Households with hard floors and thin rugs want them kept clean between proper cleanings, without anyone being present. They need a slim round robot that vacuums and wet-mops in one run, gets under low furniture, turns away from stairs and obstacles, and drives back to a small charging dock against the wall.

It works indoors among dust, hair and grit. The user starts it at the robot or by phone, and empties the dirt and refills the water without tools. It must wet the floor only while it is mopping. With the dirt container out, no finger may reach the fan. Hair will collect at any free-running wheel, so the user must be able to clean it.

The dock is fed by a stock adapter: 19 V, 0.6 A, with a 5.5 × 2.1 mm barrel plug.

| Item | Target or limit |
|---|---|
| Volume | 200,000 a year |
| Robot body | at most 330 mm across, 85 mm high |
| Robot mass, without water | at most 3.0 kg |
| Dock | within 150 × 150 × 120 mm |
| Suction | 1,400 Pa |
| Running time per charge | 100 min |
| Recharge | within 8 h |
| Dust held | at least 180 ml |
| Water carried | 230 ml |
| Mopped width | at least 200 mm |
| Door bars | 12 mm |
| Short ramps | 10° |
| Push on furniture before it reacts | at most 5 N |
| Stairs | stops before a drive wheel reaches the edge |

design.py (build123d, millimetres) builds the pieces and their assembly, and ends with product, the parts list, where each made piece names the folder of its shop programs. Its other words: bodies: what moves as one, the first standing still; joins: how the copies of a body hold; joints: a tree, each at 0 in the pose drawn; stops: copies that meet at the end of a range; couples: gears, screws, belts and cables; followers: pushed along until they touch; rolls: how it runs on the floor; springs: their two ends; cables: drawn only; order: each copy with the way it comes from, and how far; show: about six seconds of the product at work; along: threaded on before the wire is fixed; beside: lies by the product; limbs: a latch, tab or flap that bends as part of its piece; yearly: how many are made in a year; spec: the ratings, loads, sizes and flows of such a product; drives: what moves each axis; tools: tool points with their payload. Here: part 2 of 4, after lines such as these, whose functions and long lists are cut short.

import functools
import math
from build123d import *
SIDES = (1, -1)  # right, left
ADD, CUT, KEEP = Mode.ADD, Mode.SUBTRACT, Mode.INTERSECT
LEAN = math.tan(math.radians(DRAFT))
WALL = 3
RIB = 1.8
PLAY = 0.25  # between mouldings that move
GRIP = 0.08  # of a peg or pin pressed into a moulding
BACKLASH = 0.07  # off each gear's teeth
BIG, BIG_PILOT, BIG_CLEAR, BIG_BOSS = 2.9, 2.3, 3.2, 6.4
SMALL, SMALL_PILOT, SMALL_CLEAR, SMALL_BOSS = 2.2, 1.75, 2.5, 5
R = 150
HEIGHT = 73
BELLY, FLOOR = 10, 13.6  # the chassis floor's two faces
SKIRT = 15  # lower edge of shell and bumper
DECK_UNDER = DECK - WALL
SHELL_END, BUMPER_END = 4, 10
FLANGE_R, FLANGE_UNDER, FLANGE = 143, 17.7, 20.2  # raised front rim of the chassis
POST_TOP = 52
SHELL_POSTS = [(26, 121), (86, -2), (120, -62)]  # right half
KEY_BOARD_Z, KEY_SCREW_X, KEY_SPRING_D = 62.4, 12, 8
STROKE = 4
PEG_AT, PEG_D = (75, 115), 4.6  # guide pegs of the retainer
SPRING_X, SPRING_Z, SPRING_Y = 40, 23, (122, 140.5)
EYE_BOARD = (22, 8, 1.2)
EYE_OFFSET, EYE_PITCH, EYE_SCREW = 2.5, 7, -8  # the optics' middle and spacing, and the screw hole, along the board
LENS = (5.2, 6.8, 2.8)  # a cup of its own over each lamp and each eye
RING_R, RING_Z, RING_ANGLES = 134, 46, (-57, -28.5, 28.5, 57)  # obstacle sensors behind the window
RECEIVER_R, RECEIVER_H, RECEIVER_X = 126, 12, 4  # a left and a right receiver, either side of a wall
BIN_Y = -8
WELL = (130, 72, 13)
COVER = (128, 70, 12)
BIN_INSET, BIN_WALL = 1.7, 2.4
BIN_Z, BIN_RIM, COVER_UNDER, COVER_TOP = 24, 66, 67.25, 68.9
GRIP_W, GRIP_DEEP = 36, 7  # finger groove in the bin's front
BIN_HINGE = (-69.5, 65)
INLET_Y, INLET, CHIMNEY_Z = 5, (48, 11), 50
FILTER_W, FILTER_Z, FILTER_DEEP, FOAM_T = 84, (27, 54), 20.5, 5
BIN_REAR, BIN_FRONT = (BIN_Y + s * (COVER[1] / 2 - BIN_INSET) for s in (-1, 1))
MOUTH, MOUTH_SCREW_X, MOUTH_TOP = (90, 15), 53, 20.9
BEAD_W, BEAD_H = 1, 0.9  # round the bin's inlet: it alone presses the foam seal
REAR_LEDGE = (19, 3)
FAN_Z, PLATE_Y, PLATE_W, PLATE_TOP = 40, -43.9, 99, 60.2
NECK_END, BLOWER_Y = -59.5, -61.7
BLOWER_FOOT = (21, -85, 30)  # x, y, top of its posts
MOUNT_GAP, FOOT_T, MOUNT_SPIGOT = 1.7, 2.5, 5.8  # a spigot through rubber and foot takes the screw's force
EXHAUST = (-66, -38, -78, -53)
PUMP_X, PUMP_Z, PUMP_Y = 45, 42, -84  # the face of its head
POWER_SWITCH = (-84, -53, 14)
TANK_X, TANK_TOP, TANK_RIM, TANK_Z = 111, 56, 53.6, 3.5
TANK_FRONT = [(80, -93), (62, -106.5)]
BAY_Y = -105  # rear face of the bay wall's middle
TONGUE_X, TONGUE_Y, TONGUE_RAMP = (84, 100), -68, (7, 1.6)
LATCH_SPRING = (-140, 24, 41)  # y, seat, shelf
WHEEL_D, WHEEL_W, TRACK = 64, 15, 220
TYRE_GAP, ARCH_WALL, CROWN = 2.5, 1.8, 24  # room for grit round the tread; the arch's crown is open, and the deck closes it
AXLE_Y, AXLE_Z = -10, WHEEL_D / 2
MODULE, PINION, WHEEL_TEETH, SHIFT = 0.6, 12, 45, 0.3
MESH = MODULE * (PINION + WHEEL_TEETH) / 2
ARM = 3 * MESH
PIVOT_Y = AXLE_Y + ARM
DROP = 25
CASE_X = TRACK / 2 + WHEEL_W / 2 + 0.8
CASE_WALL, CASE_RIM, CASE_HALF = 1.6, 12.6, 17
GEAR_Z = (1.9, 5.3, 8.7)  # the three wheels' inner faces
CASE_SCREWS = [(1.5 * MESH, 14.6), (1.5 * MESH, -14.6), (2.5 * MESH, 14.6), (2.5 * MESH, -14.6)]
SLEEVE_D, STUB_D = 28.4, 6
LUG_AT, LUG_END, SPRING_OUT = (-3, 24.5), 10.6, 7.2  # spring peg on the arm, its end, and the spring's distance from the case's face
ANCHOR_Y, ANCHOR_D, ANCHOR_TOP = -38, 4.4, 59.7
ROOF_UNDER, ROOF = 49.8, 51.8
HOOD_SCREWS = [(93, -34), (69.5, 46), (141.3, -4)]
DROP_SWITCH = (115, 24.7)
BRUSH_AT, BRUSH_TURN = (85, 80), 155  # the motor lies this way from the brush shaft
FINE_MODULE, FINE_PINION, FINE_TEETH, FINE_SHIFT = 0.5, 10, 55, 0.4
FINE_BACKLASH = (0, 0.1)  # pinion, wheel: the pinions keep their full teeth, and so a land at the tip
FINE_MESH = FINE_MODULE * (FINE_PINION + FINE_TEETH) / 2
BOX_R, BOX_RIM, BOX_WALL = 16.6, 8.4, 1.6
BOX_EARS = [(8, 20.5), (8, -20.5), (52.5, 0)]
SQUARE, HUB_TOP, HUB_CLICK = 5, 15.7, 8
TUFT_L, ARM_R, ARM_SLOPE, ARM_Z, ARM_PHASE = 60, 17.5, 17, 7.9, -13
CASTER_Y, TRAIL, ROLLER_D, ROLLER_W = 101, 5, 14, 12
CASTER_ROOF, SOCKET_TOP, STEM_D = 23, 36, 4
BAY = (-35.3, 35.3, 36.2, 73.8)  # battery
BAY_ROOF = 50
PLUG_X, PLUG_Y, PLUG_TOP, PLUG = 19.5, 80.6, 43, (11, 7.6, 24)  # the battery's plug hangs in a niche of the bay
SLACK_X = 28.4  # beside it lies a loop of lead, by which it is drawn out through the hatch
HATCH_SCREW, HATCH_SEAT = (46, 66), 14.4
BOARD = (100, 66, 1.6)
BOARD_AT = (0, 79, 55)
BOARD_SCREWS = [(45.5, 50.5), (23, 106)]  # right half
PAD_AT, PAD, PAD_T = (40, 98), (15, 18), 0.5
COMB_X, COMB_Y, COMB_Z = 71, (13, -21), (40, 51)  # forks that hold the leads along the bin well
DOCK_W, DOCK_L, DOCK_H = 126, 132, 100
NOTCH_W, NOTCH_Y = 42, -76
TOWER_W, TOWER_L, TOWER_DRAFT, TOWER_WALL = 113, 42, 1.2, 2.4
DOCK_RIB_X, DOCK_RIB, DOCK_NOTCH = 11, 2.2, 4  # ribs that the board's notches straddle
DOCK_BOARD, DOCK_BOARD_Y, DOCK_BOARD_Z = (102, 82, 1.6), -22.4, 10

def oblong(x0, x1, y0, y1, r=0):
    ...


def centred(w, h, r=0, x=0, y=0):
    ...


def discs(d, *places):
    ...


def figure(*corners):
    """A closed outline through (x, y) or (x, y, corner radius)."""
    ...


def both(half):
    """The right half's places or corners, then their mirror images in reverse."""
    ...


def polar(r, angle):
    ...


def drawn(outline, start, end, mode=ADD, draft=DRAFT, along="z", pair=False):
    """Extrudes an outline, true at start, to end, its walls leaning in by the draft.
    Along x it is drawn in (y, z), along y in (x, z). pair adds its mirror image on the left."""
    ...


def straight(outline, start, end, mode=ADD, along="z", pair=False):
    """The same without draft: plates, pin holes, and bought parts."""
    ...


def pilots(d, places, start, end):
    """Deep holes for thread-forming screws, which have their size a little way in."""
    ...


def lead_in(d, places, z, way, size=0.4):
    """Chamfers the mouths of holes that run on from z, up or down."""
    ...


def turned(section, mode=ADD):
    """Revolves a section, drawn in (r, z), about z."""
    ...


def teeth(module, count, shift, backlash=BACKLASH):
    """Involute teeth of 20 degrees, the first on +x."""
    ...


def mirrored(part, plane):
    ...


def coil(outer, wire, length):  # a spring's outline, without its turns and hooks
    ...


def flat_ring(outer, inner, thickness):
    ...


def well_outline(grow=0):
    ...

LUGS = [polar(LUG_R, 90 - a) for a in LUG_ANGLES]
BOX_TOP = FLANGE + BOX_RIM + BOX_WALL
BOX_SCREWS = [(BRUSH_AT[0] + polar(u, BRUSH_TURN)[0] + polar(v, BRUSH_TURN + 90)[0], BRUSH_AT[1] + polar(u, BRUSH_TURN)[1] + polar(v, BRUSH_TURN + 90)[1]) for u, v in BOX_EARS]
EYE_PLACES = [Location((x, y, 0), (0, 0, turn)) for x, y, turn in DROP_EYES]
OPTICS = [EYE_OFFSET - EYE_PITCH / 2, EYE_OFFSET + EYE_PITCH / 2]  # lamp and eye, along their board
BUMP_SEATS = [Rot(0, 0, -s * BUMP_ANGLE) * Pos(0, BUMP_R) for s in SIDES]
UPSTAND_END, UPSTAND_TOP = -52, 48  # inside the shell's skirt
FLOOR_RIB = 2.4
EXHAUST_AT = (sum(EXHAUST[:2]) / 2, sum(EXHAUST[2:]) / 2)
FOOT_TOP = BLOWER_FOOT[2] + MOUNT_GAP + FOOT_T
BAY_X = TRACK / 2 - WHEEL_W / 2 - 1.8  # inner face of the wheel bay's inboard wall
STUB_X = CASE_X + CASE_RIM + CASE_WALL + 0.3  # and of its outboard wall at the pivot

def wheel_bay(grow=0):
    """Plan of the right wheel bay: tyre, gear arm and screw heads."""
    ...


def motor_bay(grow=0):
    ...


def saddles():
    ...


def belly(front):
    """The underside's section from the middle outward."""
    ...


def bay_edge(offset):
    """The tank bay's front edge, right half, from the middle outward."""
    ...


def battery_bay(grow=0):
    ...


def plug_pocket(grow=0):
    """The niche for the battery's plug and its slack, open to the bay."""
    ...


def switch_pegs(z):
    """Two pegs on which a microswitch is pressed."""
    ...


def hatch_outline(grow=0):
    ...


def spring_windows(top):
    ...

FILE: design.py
def make_chassis():
    with BuildPart() as front:
        turned(figure(*belly(True), (FLANGE_R, FLANGE), (128.7, FLANGE), (118.9, FLOOR), (0, FLOOR)))
        straight(oblong(-R, R, -R, SHELL_END - 1), 0, HEIGHT, CUT)
    with BuildPart() as under:
        turned(figure(*belly(True), (R + 5, FLANGE_UNDER), (R + 5, 0), (0, 0)))
        straight(oblong(-200, 200, -200, SHELL_END), -1, HEIGHT, CUT)
        with BuildPart():
            turned(figure(*belly(False), (R + 5, BELLY + 3.2), (R + 5, 0), (0, 0)))
            straight(oblong(-200, 200, SHELL_END, 200), -1, HEIGHT, CUT)
    base = BELLY + 1
    with BuildPart() as floor:
        upstand = R - WALL - 0.3
        turned(figure(*belly(False), (R - 0.6, SKIRT), (upstand, SKIRT), (upstand - 0.6, UPSTAND_TOP), (upstand - 2.6, UPSTAND_TOP), (upstand - 3.1, SKIRT + 0.4), (140, FLOOR), (0, FLOOR)))
        straight(figure((SHELL_END, 0), (SHELL_END, SKIRT + 0.6), (UPSTAND_END, SKIRT + 0.6), (UPSTAND_END - 1.5, HEIGHT), (R, HEIGHT), (R, 0)), -R, R, CUT, "x")
        add(front.part)
        straight(figure(*both([*bay_edge(0), (TANK_X + 1.2, -200)])), 0, HEIGHT, CUT)
    with BuildPart() as chassis:
        # Wheel bays
        drawn(oblong(STUB_X + 3, FLANGE_R + 1.6, SHELL_END - 2.4, SHELL_END + 0.2), base + 1, FLANGE - 0.5, pair=True)
        drawn(wheel_bay(WALL), base, AXLE_Z, pair=True)
        drawn(motor_bay(WALL), base, AXLE_Z, pair=True)
        drawn(discs(BIG_BOSS + 0.4, *both(HOOD_SCREWS)), base, AXLE_Z)
        drawn(oblong(HOOD_SCREWS[0][0], BAY_X - 1, HOOD_SCREWS[0][1] - 0.9, HOOD_SCREWS[0][1] + 0.9), base, AXLE_Z, pair=True)
        drawn(oblong(STUB_X + 3, HOOD_SCREWS[2][0], HOOD_SCREWS[2][1] - 2, HOOD_SCREWS[2][1] + 2), base, AXLE_Z, pair=True)
        drawn(oblong(HOOD_SCREWS[1][0], 75, HOOD_SCREWS[1][1] - 1.8, HOOD_SCREWS[1][1] + 1.8), base, AXLE_Z, pair=True)

        # Bin well, with grooves for the blower plate, ribs on which the bin stands, and two that hold it against the filter's seal
        with BuildPart():
            drawn(well_outline(0.7), base, POST_TOP - 0.3)
            drawn(well_outline(-2.3), POST_TOP, base, CUT)
            drawn(oblong(-47, 47, -60, -30), POST_TOP, base - 1, CUT)
            drawn(oblong(47, 53.4, PLATE_Y - 5.2, PLATE_Y + 1.8), base, 44, pair=True)
            drawn(oblong(0, PLATE_W / 2 + 0.6, PLATE_Y - WALL - 0.5, PLATE_Y + 0.45), POST_TOP, FLOOR, CUT, pair=True)
        for y in (-16, -32):
            drawn(centred(WELL[0] - 3, 1.8, y=y), base, BIN_Z)
        drawn(centred(WELL[0] - 3, 1.8, y=INLET_Y + 16), base, BIN_Z)
        drawn(oblong(38.5, 41.5, BIN_FRONT - 0.5, BIN_FRONT + 2), base, POST_TOP - 0.8, pair=True)
        drawn(well_outline(-0.8), POST_TOP, POST_TOP - 5, CUT, draft=25)  # lead-in

        # Battery bay, caster well, brush wells, pocket for the power switch
        drawn(battery_bay(WALL + 0.4), base, BAY_ROOF + WALL)
        drawn(plug_pocket(WALL), base, BAY_ROOF + WALL)
        drawn(hatch_outline(2), base, FLOOR + 1.4)
        drawn(discs(BIG_BOSS - 0.4, HATCH_SCREW), base, HATCH_SEAT + 8, pair=True)
        drawn(discs(13, HATCH_SCREW), base, HATCH_SEAT + 2, pair=True)
        drawn(discs(38, (0, CASTER_Y)), base, CASTER_ROOF + WALL)
        drawn(centred(4, 5, x=BOARD_SCREWS[1][0] - 4, y=BOARD_SCREWS[1][1] - 0.9), base, CASTER_ROOF + 2, pair=True)
        drawn(centred(13, 4, y=CASTER_Y + 18.8), base, FLANGE - 0.5)
        drawn(discs(8.6, (0, CASTER_Y)), CASTER_ROOF, SOCKET_TOP)
        drawn(discs(35, BRUSH_AT), base, FLANGE, pair=True)
        x, y, z = POWER_SWITCH
        drawn(centred(23.4, 18.4, 4, x, y), base, z + 1.8)

        # Posts
        drawn(discs(11.4, *both(SHELL_POSTS)), base, POST_TOP)
        drawn(discs(8, *both(BOARD_SCREWS)), base, BOARD_AT[2])
        drawn(discs(SMALL_BOSS + 0.3, *both(BOX_SCREWS)), base, BOX_TOP - 2 * BOX_WALL)
        drawn(discs(9.6, BLOWER_FOOT[:2]), base, BLOWER_FOOT[2], pair=True)
        drawn(discs(MOUNT_SPIGOT, BLOWER_FOOT[:2]), BLOWER_FOOT[2] - 1, FOOT_TOP, pair=True)
        drawn(discs(SMALL_BOSS + 0.3, (MOUTH_SCREW_X, INLET_Y)), base, FLOOR + 5, pair=True)

        # Tank bay wall, and ways for the tank's tongues
        drawn(figure(*both(bay_edge(0)[::-1]), *both(bay_edge(2.7)[::-1])[::-1]), base, TANK_RIM - PLAY)
        way, (x, y), top = sum(TONGUE_X) / 2, bay_edge(0)[1], TANK_RIM - PLAY
        drawn(oblong(way - 1.1, way + 1.1, TANK_FRONT[0][1] + 2, TONGUE_Y), base, top, pair=True)
        straight(figure((y, top - 1.6), (y + 1.6, top), (y, top)), TONGUE_X[0] - 1, TONGUE_X[1] + 1, CUT, "x", pair=True)  # lead-in
        drawn(oblong(TONGUE_X[1] - 0.1, TONGUE_X[1] + 2.3, TANK_FRONT[0][1] + 2, TONGUE_Y), base, TANK_TOP, pair=True)

        # Pump cradle, nozzle seat, exhaust kerb
        for y in (PUMP_Y + 5, PUMP_Y + 14.6, PUMP_Y - 1.5):
            drawn(centred(24, 2.2, x=PUMP_X, y=y), base, PUMP_Z)
        drawn(oblong(PUMP_X - 7, PUMP_X + 7, BAY_Y + 1, BAY_Y + 10), base, PUMP_Z - 5.2)
        drawn(centred(12, 1.8, x=PUMP_X, y=BAY_Y + 5.4), PUMP_Z - 6, PUMP_Z + 3)
        drawn(oblong(EXHAUST[0] - 2, EXHAUST[1] + 2, EXHAUST[2] - 2, EXHAUST[3] + 2, 2), base, FLOOR + 3)

        # Bumper spring troughs, switch pegs, drop sensor kerbs
        drawn(oblong(SPRING_X - 4.8, SPRING_X + 4.8, SPRING_Y[0] - 2.2, SPRING_Y[0] + 11), base, SPRING_Z + 3.5, pair=True)
        with Locations(*BUMP_SEATS):
            add(switch_pegs(FLANGE))
        with Locations(*EYE_PLACES):
            drawn(centred(17.6, 10.4, 2, EYE_OFFSET), base, FLANGE + LENS[2])
            drawn(discs(SMALL_BOSS + 0.3, (EYE_SCREW, 0)), base, FLANGE + LENS[2])

        # Posts that shut the obstacle sensors and the receiver in their slots
        for angle in RING_ANGLES[:2]:
            drawn(oblong(1.4, 3.6, RING_R - 1.4, RING_R + 3.2).moved(Rot(0, 0, angle)), FLANGE - 1, RING_Z - 0.2, pair=True)
        for back, top in ((2, RING_Z - 0.2), (3.4, FLANGE + LENS[2] - 0.4)):
            drawn(oblong(EYE_BOARD[0] / 2 - back, EYE_BOARD[0] / 2 + 0.6, RECEIVER_R - 2, RECEIVER_R + 3), base, top)

        # Stiffening ribs, and on two of them forks for the leads
        for x0, x1, y, high in (*[(64, BAY_X - 1, y, 18) for y in COMB_Y], (102, 125, -73, 22), (39.5, 75, 35, 12)):
            drawn(oblong(x0, x1, y - FLOOR_RIB / 2, y + FLOOR_RIB / 2), base, FLOOR + high, pair=True)
        for y in COMB_Y:
            drawn(oblong(64, COMB_X + 6, y - FLOOR_RIB / 2, y + FLOOR_RIB / 2), base, COMB_Z[1], pair=True)
            drawn(centred(4.4, 4, x=COMB_X, y=y), COMB_Z[1], COMB_Z[0], CUT, pair=True)
        for x, y0, y1, high in ((11, BAY_Y + 1, -80, 12), (71, -96, -66, 22), (10.5, BAY[3] + 1, 88, 10), (BAY_X + 9, -90, -44, 18)):
            drawn(oblong(x - FLOOR_RIB / 2, x + FLOOR_RIB / 2, y0, y1), base, FLOOR + high, pair=True)
        add(under.part.moved(Pos(0, 0, 0.8)), mode=CUT)
        add(floor.part)

        # Rooms that open upward
        drawn(wheel_bay(0.1), AXLE_Z, BELLY - 1, CUT, pair=True)
        drawn(motor_bay(), AXLE_Z, FLOOR, CUT, pair=True)
        saddles()
        straight(discs(19.2, (PUMP_X, PUMP_Z)), PUMP_Y + 3, PUMP_Y + 8, CUT, "y")
        straight(discs(16.2, (PUMP_X, PUMP_Z)), PUMP_Y + 12, PUMP_Y + 17, CUT, "y")
        straight(discs(5.6, (PUMP_X, PUMP_Z)), PUMP_Y - 4, PUMP_Y + 1, CUT, "y")
        straight(figure((PUMP_X - 2, TANK_TOP), (PUMP_X - 1.85, PUMP_Z - 1.85, 1.8), (PUMP_X + 1.85, PUMP_Z - 1.85, 1.8), (PUMP_X + 2, TANK_TOP)), BAY_Y - 1, BAY_Y + 8, CUT, "y")
        drawn(oblong(*EXHAUST), FLOOR + 3, FLOOR, CUT)
        drawn(oblong(SPRING_X - 2.9, SPRING_X + 2.9, SPRING_Y[0], SPRING_Y[1]), SPRING_Z + 3.5, FLANGE, CUT, pair=True)
        straight(centred(2.4, 3.5, x=SPRING_X, y=SPRING_Y[0] + 1.25), SPRING_Z - 1.2, SPRING_Z + 1.2, pair=True)
        spring_windows(SPRING_Z - 1.2)
        pilots(BIG_PILOT, both(HOOD_SCREWS), AXLE_Z, FLOOR)
        pilots(BIG_PILOT, both(BOARD_SCREWS), BOARD_AT[2], BOARD_AT[2] - 12)
        pilots(BIG_PILOT, both([BLOWER_FOOT[:2]]), FOOT_TOP, FLOOR)
        pilots(SMALL_PILOT, both(BOX_SCREWS), BOX_TOP - 2 * BOX_WALL, FLANGE - 0.8)

        # Rooms that open downward, and holes
        drawn(battery_bay(0.4), BELLY, BAY_ROOF, CUT)
        drawn(plug_pocket(0.4), BELLY, BAY_ROOF, CUT)
        straight(hatch_outline(0.3), BELLY, BELLY + 2, CUT)
        straight(discs(8.8, HATCH_SCREW), BELLY, HATCH_SEAT, CUT, pair=True)
        straight(discs(SMALL_PILOT, HATCH_SCREW), HATCH_SEAT, HATCH_SEAT + 8, CUT, pair=True)
        straight(oblong(SLACK_X - 4.6, SLACK_X + 2.4, BAY[2] + 1, PLUG_Y, 2), BAY_ROOF - 1, BAY_ROOF + WALL, CUT)  # the battery's lead
        drawn(discs(32.2, (0, CASTER_Y)), BELLY, CASTER_ROOF, CUT)
        straight(discs(STEM_D + 0.2, (0, CASTER_Y)), CASTER_ROOF, SOCKET_TOP, CUT)
        drawn(discs(30.4, BRUSH_AT), BELLY, FLANGE_UNDER + 0.1, CUT, pair=True)
        straight(discs(10.9, BRUSH_AT), FLANGE_UNDER, FLANGE, CUT, pair=True)
        drawn(oblong(PUMP_X - 4.6, PUMP_X + 4.6, BAY_Y + 2.6, BAY_Y + 7.6), BELLY, PUMP_Z - 7.6, CUT)
        x, y, z = POWER_SWITCH
        drawn(centred(19, 14, 2, x, y), BELLY, z, CUT)
        straight(centred(13.7, 8.5, 0, x, y), z, z + 2, CUT)
        drawn(discs(7, *both(SHELL_POSTS)), BELLY, POST_TOP - WALL, CUT)
        straight(discs(BIG_CLEAR, *both(SHELL_POSTS)), POST_TOP - 3, POST_TOP, CUT)
        drawn(discs(4.4, *both(BOARD_SCREWS)), BELLY, BOARD_AT[2] - 11, CUT)
        straight(centred(MOUTH[0] + 4.6, MOUTH[1] + 4.6, 3, y=INLET_Y), BELLY, FLOOR, CUT)
        straight(discs(SMALL_PILOT, (MOUTH_SCREW_X, INLET_Y)), BELLY, FLOOR + 5, CUT, pair=True)
        straight(oblong(-LIP_L / 2 - 0.2, LIP_L / 2 + 0.2, LIP_Y + 1.9, LIP_Y + 3.5), BELLY, BELLY + 1.1, CUT)  # groove for the lip's bead
        for k in range(-2, 3):
            straight(centred(3.6, EXHAUST[3] - EXHAUST[2] - 3, 1, EXHAUST_AT[0] + 5.3 * k, EXHAUST_AT[1]), BELLY, FLOOR, CUT)
        for way, wide in ((1, 2 * PAD_CLAWS[1]), (-1, PAD_TAB)):
            straight(centred(wide + 0.2, 1.2, x=PAD_AT[0], y=PAD_AT[1] + way * PAD_END), BELLY, FLOOR, CUT, pair=True)
        with Locations(*EYE_PLACES):
            for x in OPTICS:  # lamp and eye look down a black shaft each, and the web between them reaches the board
                drawn(centred(LENS[0] - 0.8, LENS[1] - 1.2, 0.5, x), BELLY, FLANGE, CUT)
                drawn(centred(LENS[0] + 0.2, LENS[1] + 0.2, 0.5, x), FLANGE + LENS[2], FLANGE, CUT)
            straight(discs(SMALL_PILOT, (EYE_SCREW, 0)), BELLY, FLANGE + LENS[2], CUT)
        x, y = PEG_AT  # only the slots' outer sides guide: struck on one flank, the bumper swings about the far peg
        half = PEG_D / 2
        straight(oblong(x - half - 1.2, x + half + PLAY, y - half - STROKE, y + half, half), FLANGE_UNDER - 1, FLANGE + 1, CUT, pair=True)
        for x, y in LUGS:
            straight(oblong(x - 5, x + 5, y - 4.2 - STROKE, y + 20, 3.5), FLANGE_UNDER - 1, FLANGE + 1, CUT, pair=True)
    return chassis.part


def make_battery_hatch():
    with BuildPart() as hatch:
        straight(hatch_outline(), BELLY, BELLY + 2)
        straight(discs(8.2, HATCH_SCREW), BELLY + 1, HATCH_SEAT, pair=True)
        straight(discs(4.8, HATCH_SCREW), BELLY, HATCH_SEAT - 2, CUT, pair=True)
        straight(discs(SMALL_CLEAR, HATCH_SCREW), BELLY, HATCH_SEAT, CUT, pair=True)
        for x in (-24, -4, 16):
            straight(centred(1.2, 34, x=x, y=(BAY[2] + BAY[3]) / 2), BELLY + 1, BELLY + 2.8)
    return hatch.part


def mouth_throat():
    with BuildPart() as throat:
        drawn(centred(*MOUTH, 2, y=INLET_Y), BELLY - 6, MOUTH_TOP - 2)
        straight(figure(*both([(MOUTH[0] / 2 + 1, BELLY - 7), (MOUTH[0] / 2 + 1, BELLY + 1.5), (INLET[0] / 2 + 3, MOUTH_TOP - 1.9)])), -20, 30, KEEP, "y")
    return throat.part


LIP_Y = INLET_Y - MOUTH[1] / 2 - 7  # the lip's front face


def make_suction_mouth():
    half = MOUTH[0] / 2
    with BuildPart() as mouth:
        drawn(centred(MOUTH[0] + 4, MOUTH[1] + 4, 3, y=INLET_Y), BELLY - 1, MOUTH_TOP)
        straight(figure(*both([(half + 3, BELLY - 2), (half + 3, BELLY + 2.7), (INLET[0] / 2 + 4, MOUTH_TOP + 0.05)])), -20, 30, KEEP, "y")
        straight(oblong(-MOUTH_SCREW_X - 5, MOUTH_SCREW_X + 5, LIP_Y, INLET_Y + 14, 3), BELLY - 2.6, BELLY)
        drawn(centred(MOUTH[0] + 6, MOUTH[1] + 6, 5, y=INLET_Y), BELLY - 2, BELLY - 6, draft=15)
        straight(figure((INLET_Y + 8, BELLY - 1), (INLET_Y + 8, BELLY - 5.9), (INLET_Y + 13, BELLY - 5.9), (INLET_Y + 27, BELLY - 1.2), (INLET_Y + 27, BELLY), (INLET_Y + 12, BELLY)), 40.8, 43.2, along="x", pair=True)  # skids for thresholds
        straight(oblong(-70, 70, LIP_Y - 1, LIP_Y + 3.6), BELLY - 1.2, BELLY + 1, CUT)  # rebate for the lip
        add(mouth_throat(), mode=CUT)
        straight(centred(*INLET, 3, y=INLET_Y), MOUTH_TOP - 3, MOUTH_TOP, CUT)
        straight(discs(SMALL_CLEAR, (MOUTH_SCREW_X, INLET_Y)), 0, BELLY, CUT, pair=True)
    return mouth.part


LIP_SECTION = [(3.4, 1), (2, 1), (2, 0), (-1.4, 0), (-1.4, -4), (-3.4, -9.3), (-2.6, -9.5), (-0.1, -4.2), (-0.1, -1.4), (3.4, -1.4)]
LIP_L = 108


def make_mouth_lip():
    with BuildPart() as lip:
        straight(figure(*LIP_SECTION), -LIP_L / 2, LIP_L / 2, along="x")
    return lip.part


PAD_BEND, PAD_TAB, PAD_CLAWS = 0.5, 4, (3.2, 5.4)  # inside radius; width of the rear tab; the front tabs' edges
PAD_END, PAD_CLINCH = PAD[1] / 2 + PAD_BEND + PAD_T / 2, 2.1
BLADE_W, BLADE_H = 2.8, 11  # takes a push-on receptacle 2.8 x 0.5 (DIN 46244)


def pad_finger(*corners):
    """A strip's section in (y, z), from the plate's middle."""
    with BuildSketch() as strip:
        with BuildLine():
            FilletPolyline((0, -PAD_T / 2), (PAD_END, -PAD_T / 2), *corners, radius=PAD_BEND + PAD_T / 2)
        trace(line_width=PAD_T)
    return strip.sketch


def charging_pad(bent):
    """A plate with three tabs, which rise through the floor and are bent over inside, and an upright blade for its lead."""
    rise, mid = FLOOR - BELLY + PAD_T / 2, PAD_BEND + PAD_T / 2
    tab = pad_finger((PAD_END, rise), (PAD_END + PAD_CLINCH, rise)) if bent else pad_finger((PAD_END, rise + PAD_CLINCH - (2 - math.pi / 2) * mid))
    blade = pad_finger((PAD_END, BLADE_H))
    with BuildPart() as pad:
        straight(tab, -PAD_TAB / 2, PAD_TAB / 2, along="x")
        mirror(about=Plane.XZ, mode=Mode.REPLACE)
        straight(centred(*PAD, 2), -PAD_T, 0)
        straight(tab, *PAD_CLAWS, along="x", pair=True)
        straight(blade, -BLADE_W / 2, BLADE_W / 2, along="x")
    return pad.part


def make_charging_pad():
    return charging_pad(True)


def make_drop_lens():  # a cup, shut in between its ledge and the board
    w, l, high = LENS
    with BuildPart() as lens:
        drawn(centred(w, l, 0.5), high, 0)
        drawn(centred(w - 2.2, l - 2.2, 0.3), high, 1.2, CUT)
    return lens.part


# ---------------------------------------------------------------- caster

AXLE_HOLE, AXLE_THROAT, AXLE_MOUTH, AXLE_L, CUP_WAIST = 2, 1.6, 2.4, 22, BELLY + 0.6
SLIT_AT, SLIT_W, SLIT_TOP = 2.6, 1, 9.5  # a slit either side of a keyhole makes its lips springy


def make_caster_cup():
    roof, axle = CASTER_ROOF - 2, ROLLER_D / 2
    with BuildPart() as cheeks:
        drawn(centred(2, 32, x=ROLLER_W / 2 + 1.3), roof - 1, 3, pair=True)
        for s in SIDES:
            drawn(centred(3.4, 3, x=ROLLER_W / 2 + 3.2, y=s * 9.8), roof - 1, 6, pair=True)
        turned(figure((0, 3), (12, 3), (14.2, 4.5), (14.2, roof), (0, roof)), KEEP)
        with Locations((0, -TRAIL)):  # keyholes: roller and axle are prised out to be cleaned, and click in again
            straight(discs(AXLE_HOLE, (0, axle)), -10, 10, CUT, "x")
            straight(figure(*both([(AXLE_THROAT / 2, axle), (AXLE_THROAT / 2, axle - 1), (AXLE_MOUTH / 2, 2.9)])), -10, 10, CUT, "x")
            for s in SIDES:
                with Locations((0, s * SLIT_AT)):
                    straight(figure(*both([(SLIT_W / 2, SLIT_TOP, 0.45), (SLIT_W / 2 + 0.1, 2)])), -10, 10, CUT, "x")
    with BuildPart() as cup:
        turned(figure((0, CASTER_ROOF), (4.4, CASTER_ROOF), (4.6, roof), (14.8, roof, 1.5), (15, CUP_WAIST), (14.7, 4.5), (13.2, 4.5), (13, roof - 1.8), (0, roof - 1.8)))
        add(cheeks.part)
        straight(figure((-1, 2), (15.4, CUP_WAIST - 0.1), (16, 2)), -20, 20, CUT, "x")  # the nose rides up thresholds
        straight(discs(STEM_D - 0.1), 10, CASTER_ROOF, CUT)
    return cup.part


def make_caster_roller():  # along z
    r, half = ROLLER_D / 2, ROLLER_W / 2
    with BuildSketch() as section:
        with BuildLine():
            ThreePointArc((r - 1.2, -half), (r, 0), (r - 1.2, half))
            Polyline((r - 1.2, half), (r - 2.6, half), (r - 2.7, 1.2), (2.5, 1.2), (2.4, half), (1.1, half), (1.1, -half), (2.4, -half), (2.5, -1.2), (r - 2.7, -1.2), (r - 2.6, -half), (r - 1.2, -half))
        make_face()
    with BuildPart() as roller:
        turned(section.sketch)
    return roller.part


STEM_Z, STEM_HEAD, CLIP_GROOVE = CASTER_ROOF - 3.8, (7, 1.4), 3.2  # the head's seat; DIN 6799 groove
STEM_FLOAT = 0.5  # end play under the clip
STEM_CLIP = SOCKET_TOP + STEM_FLOAT - STEM_Z
STEM_L = STEM_CLIP + 2.4


def make_caster_stem():
    r = STEM_D / 2
    with BuildPart() as stem:
        turned(figure((0, -STEM_HEAD[1]), (STEM_HEAD[0] / 2, -STEM_HEAD[1], 0.4), (STEM_HEAD[0] / 2, 0), (r, 0), (r, STEM_CLIP), (CLIP_GROOVE / 2, STEM_CLIP), (CLIP_GROOVE / 2, STEM_CLIP + 0.65), (r, STEM_CLIP + 0.65),
                      (r, STEM_L - 0.4), (r - 0.4, STEM_L), (0, STEM_L)))
    return stem.part


# ---------------------------------------------------------------- dustbin, filters, air seals

def bin_outline(inset):
    w, l, r = COVER[0] / 2 - inset, COVER[1] / 2 - inset, COVER[2] - inset
    front, grip = BIN_Y + l, GRIP_W / 2 + inset
    return figure(*both([(w, BIN_Y - l, r), (w, front, r), (grip + 2, front, 2), (grip, front - GRIP_DEEP, 2.5)]))


def filter_pocket():
    """The filters' room in the bin's rear wall, and the grille's slots ahead of it."""
    z0, z1 = FILTER_Z
    with BuildPart() as pocket:
        drawn(oblong(-FILTER_W / 2, FILTER_W / 2, z0, z1, 2), BIN_REAR - 1, BIN_REAR + FILTER_DEEP, along="y")
        for k in range(-3, 4):
            straight(centred(9, z1 - z0 - 4, 1, 11.4 * k, (z0 + z1) / 2), BIN_REAR + FILTER_DEEP - 1, BIN_REAR + FILTER_DEEP + 2.6, along="y")
    return pocket.part


LUG_W = 4.5  # the cover's two hinge lugs, between which the pin lies bare
KNUCKLE_R, KNUCKLE_W, EAR_Y, EAR_W, BIN_CATCH_Z, GASKET_T = 3.3, 20.5, 13, 5, 56.7, 2
BIN_EYE, HEEL, HEEL_ANGLE = 2, 8.2, 222


def make_dustbin():
    floor, side = BIN_Z + BIN_WALL, COVER[0] / 2 - BIN_INSET
    hx, hz = BIN_HINGE
    with BuildPart() as bin_:
        drawn(bin_outline(BIN_INSET), BIN_RIM, BIN_Z)
        chamfer(bin_.edges().group_by(Axis.Z)[0], 1.4)  # lead-in past the well's rim and the filter's seal
        with BuildPart(mode=CUT):
            drawn(bin_outline(BIN_INSET + BIN_WALL), BIN_RIM, floor)
            drawn(oblong(-FILTER_W / 2 - 2.1, FILTER_W / 2 + 2.1, BIN_REAR - 5, BIN_REAR + FILTER_DEEP + 2.1, 2), BIN_Z, FILTER_Z[1] + 1.8, CUT)
            drawn(centred(INLET[0] + 3.8, INLET[1] + 3.8, 4.9, y=INLET_Y), BIN_Z, CHIMNEY_Z, CUT)
        drawn(centred(*INLET, 3, y=INLET_Y), BIN_Z, CHIMNEY_Z, CUT)
        with BuildPart():
            drawn(centred(INLET[0] + 3 + 2 * BEAD_W, INLET[1] + 3 + 2 * BEAD_W, 4.5 + BEAD_W, y=INLET_Y), BIN_Z, BIN_Z - BEAD_H, draft=15)
            straight(centred(INLET[0] + 3, INLET[1] + 3, 4.5, y=INLET_Y), BIN_Z - BEAD_H, BIN_Z, CUT)
        add(filter_pocket(), mode=CUT)
        front = BIN_Y + COVER[1] / 2
        straight(oblong(-13, 13, front - GRIP_DEEP - BIN_INSET - 1, front - 1.5, 1), BIN_RIM - 5, BIN_RIM - 3)  # finger ledge
        for y in (-EAR_Y, EAR_Y):  # hinge ears
            straight(figure((-side + 1, hz - 2.6), (-side + 1, hz - 7.4), (hx - KNUCKLE_R, hz - 4.4, KNUCKLE_R), (hx - KNUCKLE_R, hz + KNUCKLE_R, 3), (hx + KNUCKLE_R, hz + KNUCKLE_R, 3), (hx + KNUCKLE_R, hz - 2.6)), BIN_Y + y - EAR_W / 2, BIN_Y + y + EAR_W / 2, along="y")
        straight(discs(BIN_EYE, BIN_HINGE), BIN_Y - 16, BIN_Y + 16, CUT, "y")
        straight(figure((side - 1, BIN_CATCH_Z), (side + 2.7, BIN_CATCH_Z), (side + 2.7, BIN_CATCH_Z + 0.5), (side + 0.6, BIN_CATCH_Z + 3), (side - 1, BIN_CATCH_Z + 3)), BIN_Y - 5, BIN_Y + 5, along="y")  # catch
    return bin_.part


FLAP_T, FLAP_L, FLAP_LIFT = 0.5, 14, 55  # the flap on the chimney: thickness, length, and the angle to which the air lifts it


def make_chimney_flap():  # moulded shut, and drawn lifted; its band is glued to the chimney's rear wall
    foot, half = CHIMNEY_Z - 6.5, INLET[0] / 2 + 1
    low, high = (INLET_Y - INLET[1] / 2 - 1.9 + LEAN * (z - BIN_Z) for z in (foot, CHIMNEY_Z))
    run, rise = polar(1, FLAP_LIFT)
    y, z = high + FLAP_L * run, CHIMNEY_Z + FLAP_L * rise
    with BuildPart() as flap:
        straight(figure((low, foot), (high, CHIMNEY_Z), (y, z), (y - FLAP_T * rise, z + FLAP_T * run), (high - FLAP_T, CHIMNEY_Z + FLAP_T * (1 - rise) / run), (low - FLAP_T, foot)), -half, half, along="x")
    return flap.part


def catch_window():
    with BuildPart() as window:
        straight(oblong(BIN_Y - 5.5, BIN_Y + 5.5, BIN_CATCH_Z - 0.15, BIN_CATCH_Z + 5), COVER[0] / 2 - 0.6, COVER[0] / 2 + 6, along="x")
    return window.part


def make_bin_cover():
    hx, hz = BIN_HINGE
    side = COVER[0] / 2
    with BuildPart() as cover:
        drawn(bin_outline(0), BIN_RIM - 1.8, COVER_TOP)
        chamfer(cover.edges().group_by(Axis.Z)[-1], 0.5)
        with BuildPart(mode=CUT):  # the gasket's groove, and the panel inside it
            straight(bin_outline(BIN_INSET - 0.3), BIN_RIM - 2, COVER_UNDER)
            straight(bin_outline(6), BIN_RIM - 1, COVER_UNDER, CUT)
            straight(bin_outline(7.2), BIN_RIM - 2, COVER_UNDER)
        rim = BIN_RIM - 1.8
        for s in SIDES:
            ends = (BIN_Y + s * KNUCKLE_W / 2, BIN_Y + s * (KNUCKLE_W / 2 - LUG_W))
            straight(figure((-side + 1, COVER_TOP - 0.3), (-side + 1, rim), (hx + KNUCKLE_R, rim), (hx + KNUCKLE_R, hz - KNUCKLE_R, 2), (hx - KNUCKLE_R, hz - KNUCKLE_R, 3), (hx - KNUCKLE_R, COVER_TOP - 0.3, 3)), *ends, along="y")
            straight(figure(*[(hx + dx, hz + dz) for dx, dz in ((-2.5, 1), polar(HEEL - 0.4, HEEL_ANGLE - 14), polar(HEEL, HEEL_ANGLE), (1, -2.5))]), *ends, along="y")  # heel, the stop
        straight(discs(2.2, BIN_HINGE), BIN_Y - 16, BIN_Y + 16, CUT, "y")
        straight(centred(4, 19, x=side, y=BIN_Y), BIN_RIM - 2, COVER_UNDER - 0.4, CUT)
        drawn(oblong(side + 0.1, side + 1.4, BIN_Y - 8, BIN_Y + 8), COVER_TOP - 0.6, BIN_CATCH_Z - 2.4)  # catch tab
        straight(oblong(side - 1, side + 1.2, BIN_Y - 8, BIN_Y + 8), COVER_UNDER - 0.4, COVER_TOP - 0.6)
        add(catch_window(), mode=CUT)
        (wide, out), rear = REAR_LEDGE, BIN_Y - COVER[1] / 2
        straight(oblong(-wide / 2, wide / 2, rear - out, rear + 1, 0.8), COVER_UNDER - 0.4, COVER_TOP - 0.6)  # rear finger ledge: with the front one it lifts the bin level
    return cover.part


def make_bin_gasket():
    return flat_ring(bin_outline(BIN_INSET - 0.2), bin_outline(5.9), GASKET_T)


FILTER_H = FILTER_Z[1] - FILTER_Z[0]
FRAME_W, FRAME_H, FRAME_DEEP = FILTER_W - 1.4, FILTER_H - 1.4, FILTER_DEEP - FOAM_T - 0.2  # a foam band fills the gap round it
PLENUM, FOLDS, PAPER = 4.5, 40, 2  # room behind the pleats, for the air and for two fingertips; the paper's height in a fold


def make_filter_frame():  # along z, from the bin's rear face
    with BuildPart() as frame:
        drawn(centred(FRAME_W, FRAME_H, 1.5), 0, FRAME_DEEP)
        drawn(centred(FRAME_W - 3.2, FRAME_H - 3.2, 0.5), FRAME_DEEP, 1.2, CUT)
        straight(centred(FRAME_W - 6, FRAME_H - 6, 1), 0, 1.2, CUT)
        straight(centred(7, FRAME_H - 4), 0, 1.2)  # pull bar, on a web that backs the pleats
        drawn(centred(1.4, FRAME_H - 2), 1, PLENUM)
    return frame.part


def make_filter_pleats():
    w, deep = FRAME_W - 3.5, FRAME_DEEP - PLENUM - PAPER
    ridge = [(w * (k / (2 * FOLDS) - 0.5), PLENUM + deep * (k % 2)) for k in range(2 * FOLDS + 1)]
    with BuildPart() as pleats:
        straight(figure(*ridge, *[(x, z + PAPER) for x, z in ridge[::-1]]), -FRAME_H / 2 + 1.75, FRAME_H / 2 - 1.75, along="y")
    return pleats.part


def make_filter_band():
    return flat_ring(centred(FRAME_W + 1.9, FRAME_H + 1.9, 2.45), centred(FRAME_W - 0.1, FRAME_H - 0.1, 1.45), 3)


def foam_pad(w, h, r, thickness):
    with BuildPart() as pad:
        straight(centred(w, h, r), 0, thickness)
    return pad.part


def make_filter_foam():
    return foam_pad(FILTER_W - 0.4, FILTER_H - 0.4, 2, FOAM_T)


def make_exhaust_foam():
    return foam_pad(EXHAUST[1] - EXHAUST[0] - 0.2, EXHAUST[3] - EXHAUST[2] - 0.2, 1, 6)


def make_inlet_seal():
    return flat_ring(centred(INLET[0] + 8, INLET[1] + 7.6, 5), centred(*INLET, 3), 3)


def make_filter_seal():
    return flat_ring(centred(FILTER_W + 5, FILTER_H + 5, 4), centred(FRAME_W - 3, FRAME_H - 3, 2), 4)


def make_blower_seal():
    return flat_ring(discs(35), discs(27), 3)


def make_blower_mount():
    return flat_ring(discs(11), discs(MOUNT_SPIGOT), 2)


def make_blower_plate():
    back = PLATE_Y - WALL
    with BuildPart() as plate:
        straight(oblong(-PLATE_W / 2, PLATE_W / 2, FLOOR, PLATE_TOP, 1.5), PLATE_Y, back, along="y")
        drawn(discs(32, (0, FAN_Z)), back + 1, NECK_END, along="y")
        for z in (FLOOR + 5, PLATE_TOP - 3):
            straight(centred(PLATE_W - 14, RIB, y=z), back + 1, back - 2.5, along="y")
        drawn(discs(27.2, (0, FAN_Z)), PLATE_Y, NECK_END, CUT, along="y")
        with BuildPart():  # five bars keep even a small child's fingers from the impeller while the bin is out
            for x in (-9.6, -4.8, 0, 4.8, 9.6):
                drawn(centred(1.6, 32, x=x, y=FAN_Z), NECK_END, NECK_END + 5, along="y")
            straight(discs(29, (0, FAN_Z)), NECK_END, PLATE_Y, KEEP, "y")
    return plate.part


def make_nozzle():  # along z from its flange toward the tank
    with BuildPart() as nozzle:
        turned(figure((0.8, -8.3), (1.3, -8.3), (1.6, -7.3), (1.7, -1.7), (4.5, -1.7), (4.5, 0), (1.75, 0), (1.65, 7.5), (1.3, 8.5), (0.8, 8.5)))
    return nozzle.part


HOSE_D, HOSE_WALL, HOSE_L = 5, 1, 13


def make_air_hose():
    return flat_ring(discs(HOSE_D), discs(HOSE_D - 2 * HOSE_WALL), HOSE_L)


# ---------------------------------------------------------------- wheel modules
# The arm's pieces lie about the pivot: x toward the axle, z outboard from the gear case's inner face.

def arm_outline(inset=0):
    nose, half = inset - 6.8, CASE_HALF - inset
    return figure((nose, 12.2 - inset, 5 - inset), (12, half, 20), (ARM + half, half, half - 0.1), (ARM + half, -half, half - 0.1), (12, -half, 20), (nose, inset - 12.2, 5 - inset))


MOTOR_D, MOTOR_L, MOTOR_SCREWS = 24.4, 30.8, [(0, 8.5), (0, -8.5)]  # 370 motor: two M3 holes 17 apart
GEAR_PINS = [(MESH, 0), (2 * MESH, 0)]
PIN_Z, PIN_L, PIN_HOLE = -1.5, 16, 2.04  # the pins lie shut in between case and cover
CLUSTER_H, HUB_Z = 7, -(CASE_X - TRACK / 2 + WHEEL_W / 2)
BUSH, BUSH_Z = (4, 8, 8), -9.7
SHAFT_D, SHAFT_END, SHAFT_AF, SHAFT_HEAD = 4, 3.8, 6, 2.7
SHAFT_Z, SHAFT_TIP, SHAFT_GRIP = HUB_Z + 3, CASE_RIM + CASE_WALL - 1.2, 6.5
SHAFT_STEP, SHAFT_L = 1.2 - SHAFT_Z, SHAFT_TIP - SHAFT_Z
WHEEL_SHAFT, BRUSH_SHAFT, PINION_Z = 6, 5.6, 2  # the motor shafts' tips and the pinions' open ends, from a motor's face


@functools.cache
def make_left_gear_case():
    u, v = LUG_AT
    with BuildPart() as case:
        drawn(arm_outline(), 0, CASE_RIM)
        straight(discs(SLEEVE_D + 2.2), 0, CASE_WALL)
        with BuildPart(mode=CUT):
            drawn(arm_outline(CASE_WALL), CASE_RIM, CASE_WALL)
            drawn(discs(4.6, *CASE_SCREWS), 0, CASE_RIM, CUT)
            for place, top in zip(GEAR_PINS, GEAR_Z):
                drawn(discs(5, place), 0, top - 0.15, CUT)
        drawn(figure((u - 3, 10), (u + 3, 12.5), (u + 3, v + 3, 2.9), (u - 3, v + 3, 2.9)), 0, 4)  # spring lug
        drawn(discs(ANCHOR_D + 0.1, LUG_AT), 3, LUG_END)
        pilots(SMALL_PILOT, [LUG_AT], LUG_END, 2)
        shoulder = CASE_X - BAY_X - 0.4
        drawn(discs(SLEEVE_D + 2.2), 0, -shoulder, draft=1)  # sleeve round the motor, the arm's inboard journal
        drawn(discs(SLEEVE_D + 0.1), 1 - shoulder, -shoulder - 3, draft=1.2)
        drawn(discs(MOTOR_D + 0.8), -shoulder - 3, 0, CUT, draft=1)
        drawn(discs(12.4, (ARM, 0)), 1, BUSH_Z + 0.1)
        straight(oblong(MESH - 3.6, MESH + 2, -2, 2, 1.2), 1, PIN_Z - 1.1)
        straight(discs(4.4, GEAR_PINS[1]), 1, PIN_Z - 1.1)
        with BuildPart(mode=CUT):  # six crush ribs grip the bush, which lies shut in between a shoulder and the wheel
            drawn(discs(BUSH[1] + 0.55, (ARM, 0)), BUSH_Z, BUSH_Z + BUSH[2])
            with Locations((ARM, 0)), PolarLocations(0, 6):
                drawn(figure((3.7, -0.2), (5, -1.2), (5, 1.2), (3.7, 0.2)), BUSH_Z + BUSH[2], BUSH_Z + 0.6, CUT)
            straight(discs(BUSH[1] - 0.12, (ARM, 0)), BUSH_Z, BUSH_Z + BUSH[2])
        straight(discs(SHAFT_D + 0.4, (ARM, 0)), BUSH_Z, CASE_WALL, CUT)
        straight(discs(6.5), 0, CASE_WALL, CUT)
        straight(discs(3.2, *MOTOR_SCREWS), 0, CASE_WALL, CUT)
        straight(discs(PIN_HOLE, *GEAR_PINS), PIN_Z - 0.05, CASE_RIM, CUT)
        for place, top in zip(GEAR_PINS, GEAR_Z):
            lead_in(PIN_HOLE, [place], top - 0.15, -1)
        pilots(SMALL_PILOT, CASE_SCREWS, CASE_RIM, CASE_WALL)
    return case.part


def make_right_gear_case():
    return mirrored(make_left_gear_case(), Plane.XZ)


def make_gear_cover():
    top = CASE_RIM + CASE_WALL
    with BuildPart() as cover:
        straight(arm_outline(0.15), CASE_RIM, top)
        for place, z in zip(GEAR_PINS, GEAR_Z):
            drawn(discs(5, place), CASE_RIM + 1, z + CLUSTER_H + 0.15)
        straight(discs(STUB_D), CASE_RIM + 1, top + 2.8)
        straight(discs(3), CASE_RIM, top + 1, CUT)
        straight(discs(4.4, *GEAR_PINS), CASE_RIM + 1, PIN_Z + PIN_L + 1.1)
        straight(discs(PIN_HOLE, *GEAR_PINS), 0, PIN_Z + PIN_L + 0.05, CUT)
        for place, z in zip(GEAR_PINS, GEAR_Z):  # it finds the first pin, then the second, then the hub
            lead_in(PIN_HOLE, [place], z + CLUSTER_H + 0.15, 1, 0.6)
        straight(discs(8.2, (ARM, 0)), CASE_RIM, top, CUT)
        lead_in(8.2, [(ARM, 0)], CASE_RIM, 1, 0.3)
        straight(discs(SMALL_CLEAR, *CASE_SCREWS), CASE_RIM, top, CUT)
    return cover.part


def pinion(module, count, shift, shaft, backlash=BACKLASH):
    """Its bore is blind: pressed home on the shaft's tip, it stands clear of the motor's boss."""
    with BuildPart() as gear:
        straight(teeth(module, count, shift, backlash), 0, shaft - PINION_Z + 1)
        straight(discs(1.96), 0, shaft - PINION_Z, CUT)
        lead_in(1.96, [(0, 0)], 0, 1, 0.3)
    return gear.part


def cluster(module, small, large, shift, wheel_w, height, backlash=(BACKLASH, BACKLASH)):
    """A wheel with the next stage's pinion on it, dished to an even wall."""
    with BuildPart() as gear:
        straight(teeth(module, large, -shift, backlash[1]), 0, wheel_w)
        turned(oblong(module * small / 2 + 1.6, module * large / 2 - 2.6, 0, wheel_w - 1.6), CUT)
        straight(teeth(module, small, shift, backlash[0]), wheel_w, height)
        straight(discs(2.1), 0, height, CUT)
        for z, way in ((0, 1), (height, -1)):
            lead_in(2.1, [(0, 0)], z, way, 0.3)
    return gear.part


def make_wheel_pinion():
    return pinion(MODULE, PINION, SHIFT, WHEEL_SHAFT)


def make_wheel_cluster():
    return cluster(MODULE, PINION, WHEEL_TEETH, SHIFT, 3, CLUSTER_H)


def make_output_gear():
    z, top = GEAR_Z[2], CASE_RIM - 0.3
    with BuildPart() as gear:
        straight(teeth(MODULE, WHEEL_TEETH, -SHIFT), z, top)
        turned(oblong(4.6, MODULE * WHEEL_TEETH / 2 - 2.6, z + 2, top), CUT)
        straight(discs(8), z + 1, CASE_RIM + CASE_WALL)
        chamfer(gear.edges().group_by(Axis.Z)[-1], 0.3)
        drawn(discs(5.7), z + 0.5, CASE_WALL + PLAY)
        straight(discs(SHAFT_END - GRIP), CASE_WALL, SHAFT_TIP, CUT)  # blind: the press ends on the shaft's tip, and leaves the wheel its float
        drawn(discs(SHAFT_END + 0.2), CASE_WALL + PLAY, SHAFT_TIP - SHAFT_GRIP, CUT, draft=1.5)
        lead_in(SHAFT_END + 0.1, [(0, 0)], CASE_WALL + PLAY, 1, 0.3)
    return gear.part


def hexagon(across):
    return figure(*[polar(across / math.sqrt(3), 60 * k) for k in range(6)])


def make_wheel_shaft():  # from the underside of its head
    with BuildPart() as shaft:
        turned(figure((0, 0), (SHAFT_D / 2 - 0.01, 0), (SHAFT_D / 2 - 0.01, SHAFT_STEP - 0.3), (SHAFT_END / 2, SHAFT_STEP), (SHAFT_END / 2, SHAFT_L - 0.4), (SHAFT_END / 2 - 0.3, SHAFT_L), (0, SHAFT_L)))
        straight(hexagon(SHAFT_AF), -SHAFT_HEAD, 0)
    return shaft.part


RIM_R = WHEEL_D / 2 - 3.6


@functools.cache
def make_wheel_hub():
    mid = WHEEL_W / 2
    with BuildPart() as hub:
        turned(figure((0, 0), (RIM_R - 0.2, 0), (RIM_R, mid), (RIM_R - 0.2, WHEEL_W), (RIM_R - 2.7, WHEEL_W), (RIM_R - 3, WALL), (8.6, WALL), (8.4, 11), (6.8, 11), (6.6, 4.6), (4.4, 4.6), (4.2, BUSH_Z - HUB_Z - PLAY), (0, BUSH_Z - HUB_Z - PLAY)))
        with PolarLocations(0, 10):
            drawn(oblong(8, RIM_R - 1.5, -RIB / 2, RIB / 2), 1, 10)
        with PolarLocations(0, 12):  # keys for the tyre
            straight(oblong(RIM_R - 1, RIM_R + 1, -3, 3), mid - 1.2, mid + 1.2)
        drawn(hexagon(SHAFT_AF + 0.1), 0, SHAFT_Z - HUB_Z, CUT)
        straight(discs(SHAFT_D - 0.02 - GRIP), 0, WHEEL_W, CUT)
    return hub.part

def make_tyre():
    r, mid, blocks = WHEEL_D / 2, WHEEL_W / 2, 24
    with BuildPart() as tyre:
        turned(figure((RIM_R - 1, 0), (r - 0.6, 0), (r, 1.2), (r, WHEEL_W - 1.2), (r - 0.6, WHEEL_W), (RIM_R - 1, WHEEL_W)))
        for row, (z0, z1) in enumerate(((0, mid), (mid, WHEEL_W))):  # two staggered rows of tread blocks
            with PolarLocations(0, blocks, start_angle=(0.25 + row / 2) * 360 / blocks):
                straight(oblong(r - 1.3, r + 1, -1.1, 1.1), z0, z1, CUT)
        add(make_wheel_hub(), mode=CUT)
    return tyre.part


def lug_slot():
    """The hood's slot for the arm's lug; its rear end stops the dropping wheel."""
    return oblong(CASE_X - 0.5, CASE_X + CASE_RIM, PIVOT_Y - (ROOF - AXLE_Z) * math.tan(math.radians(DROP)), PIVOT_Y + 7)


def wheel_arch(grow):
    with BuildPart() as arch:
        straight(discs(WHEEL_D + 2 * (TYRE_GAP + grow), (AXLE_Y, AXLE_Z)), BAY_X - 5, CASE_X + 5, along="x")
        drawn(oblong(BAY_X + 0.2 - 1.3 * grow, CASE_X + 0.4 + 1.3 * grow, -60, 40), ROOF_UNDER - 1 + grow, HEIGHT, KEEP)
    return arch.part


@functools.cache
def make_right_hood():
    with BuildPart() as hood:
        drawn(wheel_bay(WALL), AXLE_Z, ROOF)
        drawn(motor_bay(WALL), AXLE_Z, ROOF)
        add(wheel_arch(ARCH_WALL))
        straight(discs(2 * R), DECK_UNDER - 0.1, HEIGHT, CUT)
        (x0, y0), (x1, y1), (x2, y2) = HOOD_SCREWS
        for x, to, y in ((x0 - 3.6, BAY_X + 3, y0), (x1 - 3.6, 80, y1), (x2 + 3.4, STUB_X - 2, y2)):
            straight(oblong(x, to, y - 3.6, y + 3.6, 3.4), AXLE_Z, AXLE_Z + WALL)
        drawn(wheel_bay(0.1), AXLE_Z, ROOF_UNDER, CUT)
        drawn(motor_bay(), AXLE_Z, ROOF_UNDER, CUT)
        add(wheel_arch(0), mode=CUT)
        drawn(oblong(BAY_X + 0.5, CASE_X + 0.1, AXLE_Y - CROWN / 2, AXLE_Y + CROWN / 2), DECK_UNDER - 3, HEIGHT, CUT)
        saddles()
        straight(discs(BIG_CLEAR, *HOOD_SCREWS), AXLE_Z, AXLE_Z + WALL, CUT)
        straight(centred(3, 8, x=CASE_X + 3.5, y=AXLE_Y + 6), AXLE_Z + CASE_HALF, ROOF - 1)  # pad on which the arm bears the robot
        straight(lug_slot(), ROOF_UNDER, ROOF, CUT)
        straight(oblong(77.5, 87, PIVOT_Y - 6, PIVOT_Y + 10, 2), ROOF_UNDER, ROOF, CUT)  # the motor's cable
        anchor = (CASE_X + SPRING_OUT, ANCHOR_Y)
        drawn(discs(ANCHOR_D + 0.1, anchor), ROOF - 1, ANCHOR_TOP)
        for x0, x1, y0, y1 in ((-5, 11, -0.9, 0.9), (-0.9, 0.9, -7.6, 0)):  # ribs brace the anchor, under the spring's hook
            drawn(oblong(anchor[0] + x0, anchor[0] + x1, ANCHOR_Y + y0, ANCHOR_Y + y1), ROOF - 1, AXLE_Z + LUG_AT[1] - 0.6)
        pilots(SMALL_PILOT, [anchor], ANCHOR_TOP, ROOF_UNDER)
        with Locations(DROP_SWITCH):
            add(switch_pegs(ROOF))
    return hood.part


def make_left_hood():
    return mirrored(make_right_hood(), Plane.YZ)


WHEEL_SPRING = dict(wire=0.7, outer=6, active_coils=54, free_length=48)
WHEEL_SPRING_Y = (ANCHOR_Y - ANCHOR_D / 2, PIVOT_Y - LUG_AT[0] + ANCHOR_D / 2)  # the hooks bear on the pegs' far sides
BUMPER_SPRING = dict(wire=0.4, outer=5, active_coils=11, free_length=22)
CATCH_SPRING = dict(wire=0.45, outer=5, active_coils=10, free_length=21)


def make_wheel_spring():
    return coil(WHEEL_SPRING["outer"], WHEEL_SPRING["wire"], WHEEL_SPRING_Y[1] - WHEEL_SPRING_Y[0])


def make_bumper_spring():
    return coil(BUMPER_SPRING["outer"], BUMPER_SPRING["wire"], SPRING_Y[1] - SPRING_Y[0])


def make_latch_spring():
    return coil(CATCH_SPRING["outer"], CATCH_SPRING["wire"], LATCH_SPRING[2] - LATCH_SPRING[1])


# ---------------------------------------------------------------- side brush drives
# About the brush shaft, x toward the motor, z from the gearbox's underside; gear and brush from the floor.

FLAT_D, FLAT_L, FLAT_SCREWS = 32, 19.5, [(2 * FINE_MESH, 8), (2 * FINE_MESH, -8)]  # 500 motor: two M2 holes 16 apart
JOURNAL_D, FELT_T, FELT_GAP, FINE_Z, FINE_H = 7, 1.5, 1.3, 1.9, 5.9


def box_outline(inset=0):
    with BuildSketch() as outline:
        with Locations((FINE_MESH, 0)):
            SlotCenterToCenter(2 * FINE_MESH, 2 * (BOX_R - inset))
    return outline.sketch


def box_ears(z0, z1):
    for u, v in BOX_EARS:
        straight(centred(6.4, 10, 3.1, u, v - math.copysign(1.8, v)) if v else centred(10, 6.4, 3.1, u - 1.8, v), z0, z1)


def make_brush_case():
    with BuildPart() as case:
        drawn(box_outline(), BOX_RIM, 0)
        box_ears(BOX_RIM - BOX_WALL, BOX_RIM)
        drawn(box_outline(BOX_WALL), BOX_RIM, BOX_WALL, CUT)
        drawn(discs(10.65), 1, HUB_TOP + FELT_GAP - FLANGE)
        straight(discs(5, (FINE_MESH, 0)), 1, FINE_Z - 0.1)
        drawn(discs(JOURNAL_D + 0.2), BOX_WALL, -5, CUT)
        straight(discs(PIN_HOLE, (FINE_MESH, 0)), 0, BOX_RIM, CUT)
        lead_in(PIN_HOLE, [(FINE_MESH, 0)], FINE_Z - 0.1, -1, 0.3)
        straight(discs(SMALL_CLEAR, *BOX_EARS), 0, BOX_RIM, CUT)
    return case.part


def make_brush_cover():
    top = BOX_RIM + BOX_WALL
    with BuildPart() as cover:
        straight(box_outline(), BOX_RIM, top)
        box_ears(BOX_RIM, top)
        straight(discs(3.9), FINE_Z + 3.2, BOX_RIM + 1)  # holds the output gear down and steadies it
        straight(discs(2.9), FINE_Z + 0.4, BOX_RIM)
        chamfer(cover.edges().group_by(Axis.Z)[0], 0.6)
        straight(discs(5, (FINE_MESH, 0)), FINE_Z + FINE_H + 0.15, BOX_RIM + 1)
        straight(discs(PIN_HOLE, (FINE_MESH, 0)), 0, top, CUT)
        lead_in(PIN_HOLE, [(FINE_MESH, 0)], FINE_Z + FINE_H + 0.15, 1, 0.6)
        straight(discs(6.3, (2 * FINE_MESH, 0)), BOX_RIM, top, CUT)
        straight(discs(2.2, *FLAT_SCREWS), BOX_RIM, top, CUT)
        straight(discs(SMALL_CLEAR, *BOX_EARS), BOX_RIM, top, CUT)
    return cover.part


def make_brush_pinion():
    return pinion(FINE_MODULE, FINE_PINION, FINE_SHIFT, BRUSH_SHAFT, FINE_BACKLASH[0])


def make_brush_cluster():
    return cluster(FINE_MODULE, FINE_PINION, FINE_TEETH, FINE_SHIFT, 2.5, FINE_H, FINE_BACKLASH)


def make_brush_gear():
    z, half, tip = FLANGE + FINE_Z, SQUARE / 2, HUB_CLICK - 2.6
    with BuildPart() as gear:
        straight(teeth(FINE_MODULE, FINE_TEETH, -FINE_SHIFT, FINE_BACKLASH[1]).moved(Rot(0, 0, 180)), z, z + 3)
        turned(oblong(4.6, FINE_MODULE * FINE_TEETH / 2 - 2.6, z + 1.6, z + 3), CUT)
        straight(discs(9.4), FLANGE + BOX_WALL, z + 1)
        drawn(discs(JOURNAL_D), z, HUB_TOP)
        drawn(discs(3.15), z + 3, HUB_TOP + 2, CUT)
        drawn(centred(SQUARE, SQUARE, 0.6), HUB_TOP, tip + 1)  # square drive, slit into two barbed prongs
        straight(figure(*both([(half - 0.6, tip), (half + 0.35, HUB_CLICK - 0.8), (half - 0.15, HUB_CLICK - 0.05)])), -1.8, 1.8, along="x")
        drawn(centred(10, 2.1), tip - 1, HUB_TOP - 0.3, CUT)
    return gear.part


ARM_ROOT, BUNDLE_L, BRISTLE = 11, 10, 0.6  # where a tuft begins, where it fans out, and a strand's size


def tuft_places():
    return [Rot(0, 0, ARM_PHASE + a) * Pos(ARM_ROOT, 0, ARM_Z) * Rot(0, 90 + ARM_SLOPE, 0) for a in (0, 120, 240)]


def bristle_tuft(bent):
    """Along z from its root. Free, it is straight and its tip lies 10 below the floor; bent, its last third lies on the floor."""
    slope, free = math.radians(ARM_SLOPE), TUFT_L - BUNDLE_L
    with BuildPart() as tuft:
        straight(discs(2.8), 0, BUNDLE_L + 1)
        for k in range(-3, 4):
            low = 0.45 - 0.75 * (k % 2)
            knee = (ARM_Z - low * math.cos(slope) - BRISTLE / 2 - 0.05) / math.sin(slope) - BUNDLE_L
            rest = Vector(polar(free - knee, 90 + ARM_SLOPE))
            with BuildSketch(mode=Mode.PRIVATE) as strand:
                with BuildLine():
                    if bent:
                        FilletPolyline((0, 0), (0, knee), (rest.X, knee + rest.Y), radius=80)
                    else:
                        Line((0, 0), (0, free))
                trace(line_width=BRISTLE)
            with Locations(Pos(low, 0.28 * k, BUNDLE_L) * Rot(0, -ARM_SLOPE, 0) * Rot(-2.2 * k, 0, 0) * Rot(0, ARM_SLOPE, 0)):
                straight(strand.sketch, -BRISTLE / 2, BRISTLE / 2, along="y")
    return tuft.part


@functools.cache
def make_bristle_tuft():
    return bristle_tuft(True)


def make_brush_hub():
    with BuildPart() as hub:
        turned(figure((3.6, 5), (11, 5, 1.5), (11.1, ARM_Z), (11, 12), (9.2, 12), (9.1, 7), (5.3, 7), (5.2, 9.5), (4.6, HUB_TOP), (0, HUB_TOP), (0, HUB_CLICK), (3.5, HUB_CLICK)))
        with Locations(*tuft_places()):
            straight(discs(5), -1.4, BUNDLE_L)
            straight(discs(2.8), 0, BUNDLE_L, CUT)
        straight(discs(2 * ARM_R), 0, HUB_TOP, KEEP)
        drawn(centred(SQUARE + 0.1, SQUARE + 0.1, 0.5), HUB_TOP, HUB_CLICK, CUT)
    return hub.part


def make_felt_washer():
    return flat_ring(discs(13), discs(JOURNAL_D - 0.3), FELT_T)


# ---------------------------------------------------------------- circuit boards, bare

ENCODER_D, KEY_BOARD = 27, (30, 40, 1)


def bare_board(outline, thickness, holes=(), d=0):
    with BuildPart() as board:
        straight(outline, 0, thickness)
        if holes:
            straight(discs(d, *holes), 0, thickness, CUT)
    return board.part


BOARD_HOLES = [(x - BOARD_AT[0], y - BOARD_AT[1]) for x, y in both(BOARD_SCREWS)]
MOTOR_TABS = [(9, 0), (-9, 0)]


def make_main_board():
    return bare_board(centred(*BOARD[:2], 2), BOARD[2], BOARD_HOLES, BIG_CLEAR)


def make_eye_board():
    return bare_board(centred(*EYE_BOARD[:2]), EYE_BOARD[2], [(EYE_SCREW, 0)], SMALL_CLEAR)


def make_receiver_board():
    return bare_board(centred(EYE_BOARD[0], RECEIVER_H), EYE_BOARD[2])


def make_key_board():
    return bare_board(centred(*KEY_BOARD[:2], 2), KEY_BOARD[2], [(KEY_SCREW_X, 0), (-KEY_SCREW_X, 0)], SMALL_CLEAR)


def make_encoder_board():
    with BuildPart() as board:
        straight(discs(ENCODER_D), 0, 1)
        straight(discs(7), 0, 1, CUT)
        straight(discs(2, *MOTOR_TABS), 0, 1, CUT)
    return board.part


def make_dock_board():
    edge = -DOCK_BOARD[1] / 2
    with BuildPart() as board:
        straight(centred(*DOCK_BOARD[:2]), 0, DOCK_BOARD[2])
        straight(centred(DOCK_RIB + 0.4, 2 * DOCK_NOTCH, 0.5, DOCK_RIB_X, edge), 0, DOCK_BOARD[2], CUT, pair=True)
    return board.part


# ---------------------------------------------------------------- dock

def fork_outline(inset=0):
    w, n = DOCK_W / 2 - inset, NOTCH_W / 2 + inset
    return figure(*both([(w, -inset, 14 - inset), (w, inset - DOCK_L, 16 - inset), (n, inset - DOCK_L, 16 - inset), (n, NOTCH_Y + inset, 11 + inset)]))


def tower_outline(inset=0):
    return figure(*both([(TOWER_W / 2 - inset, -inset - 1.5, 14 - inset), (TOWER_W / 2 - inset, inset - TOWER_L, 9 - inset)]))
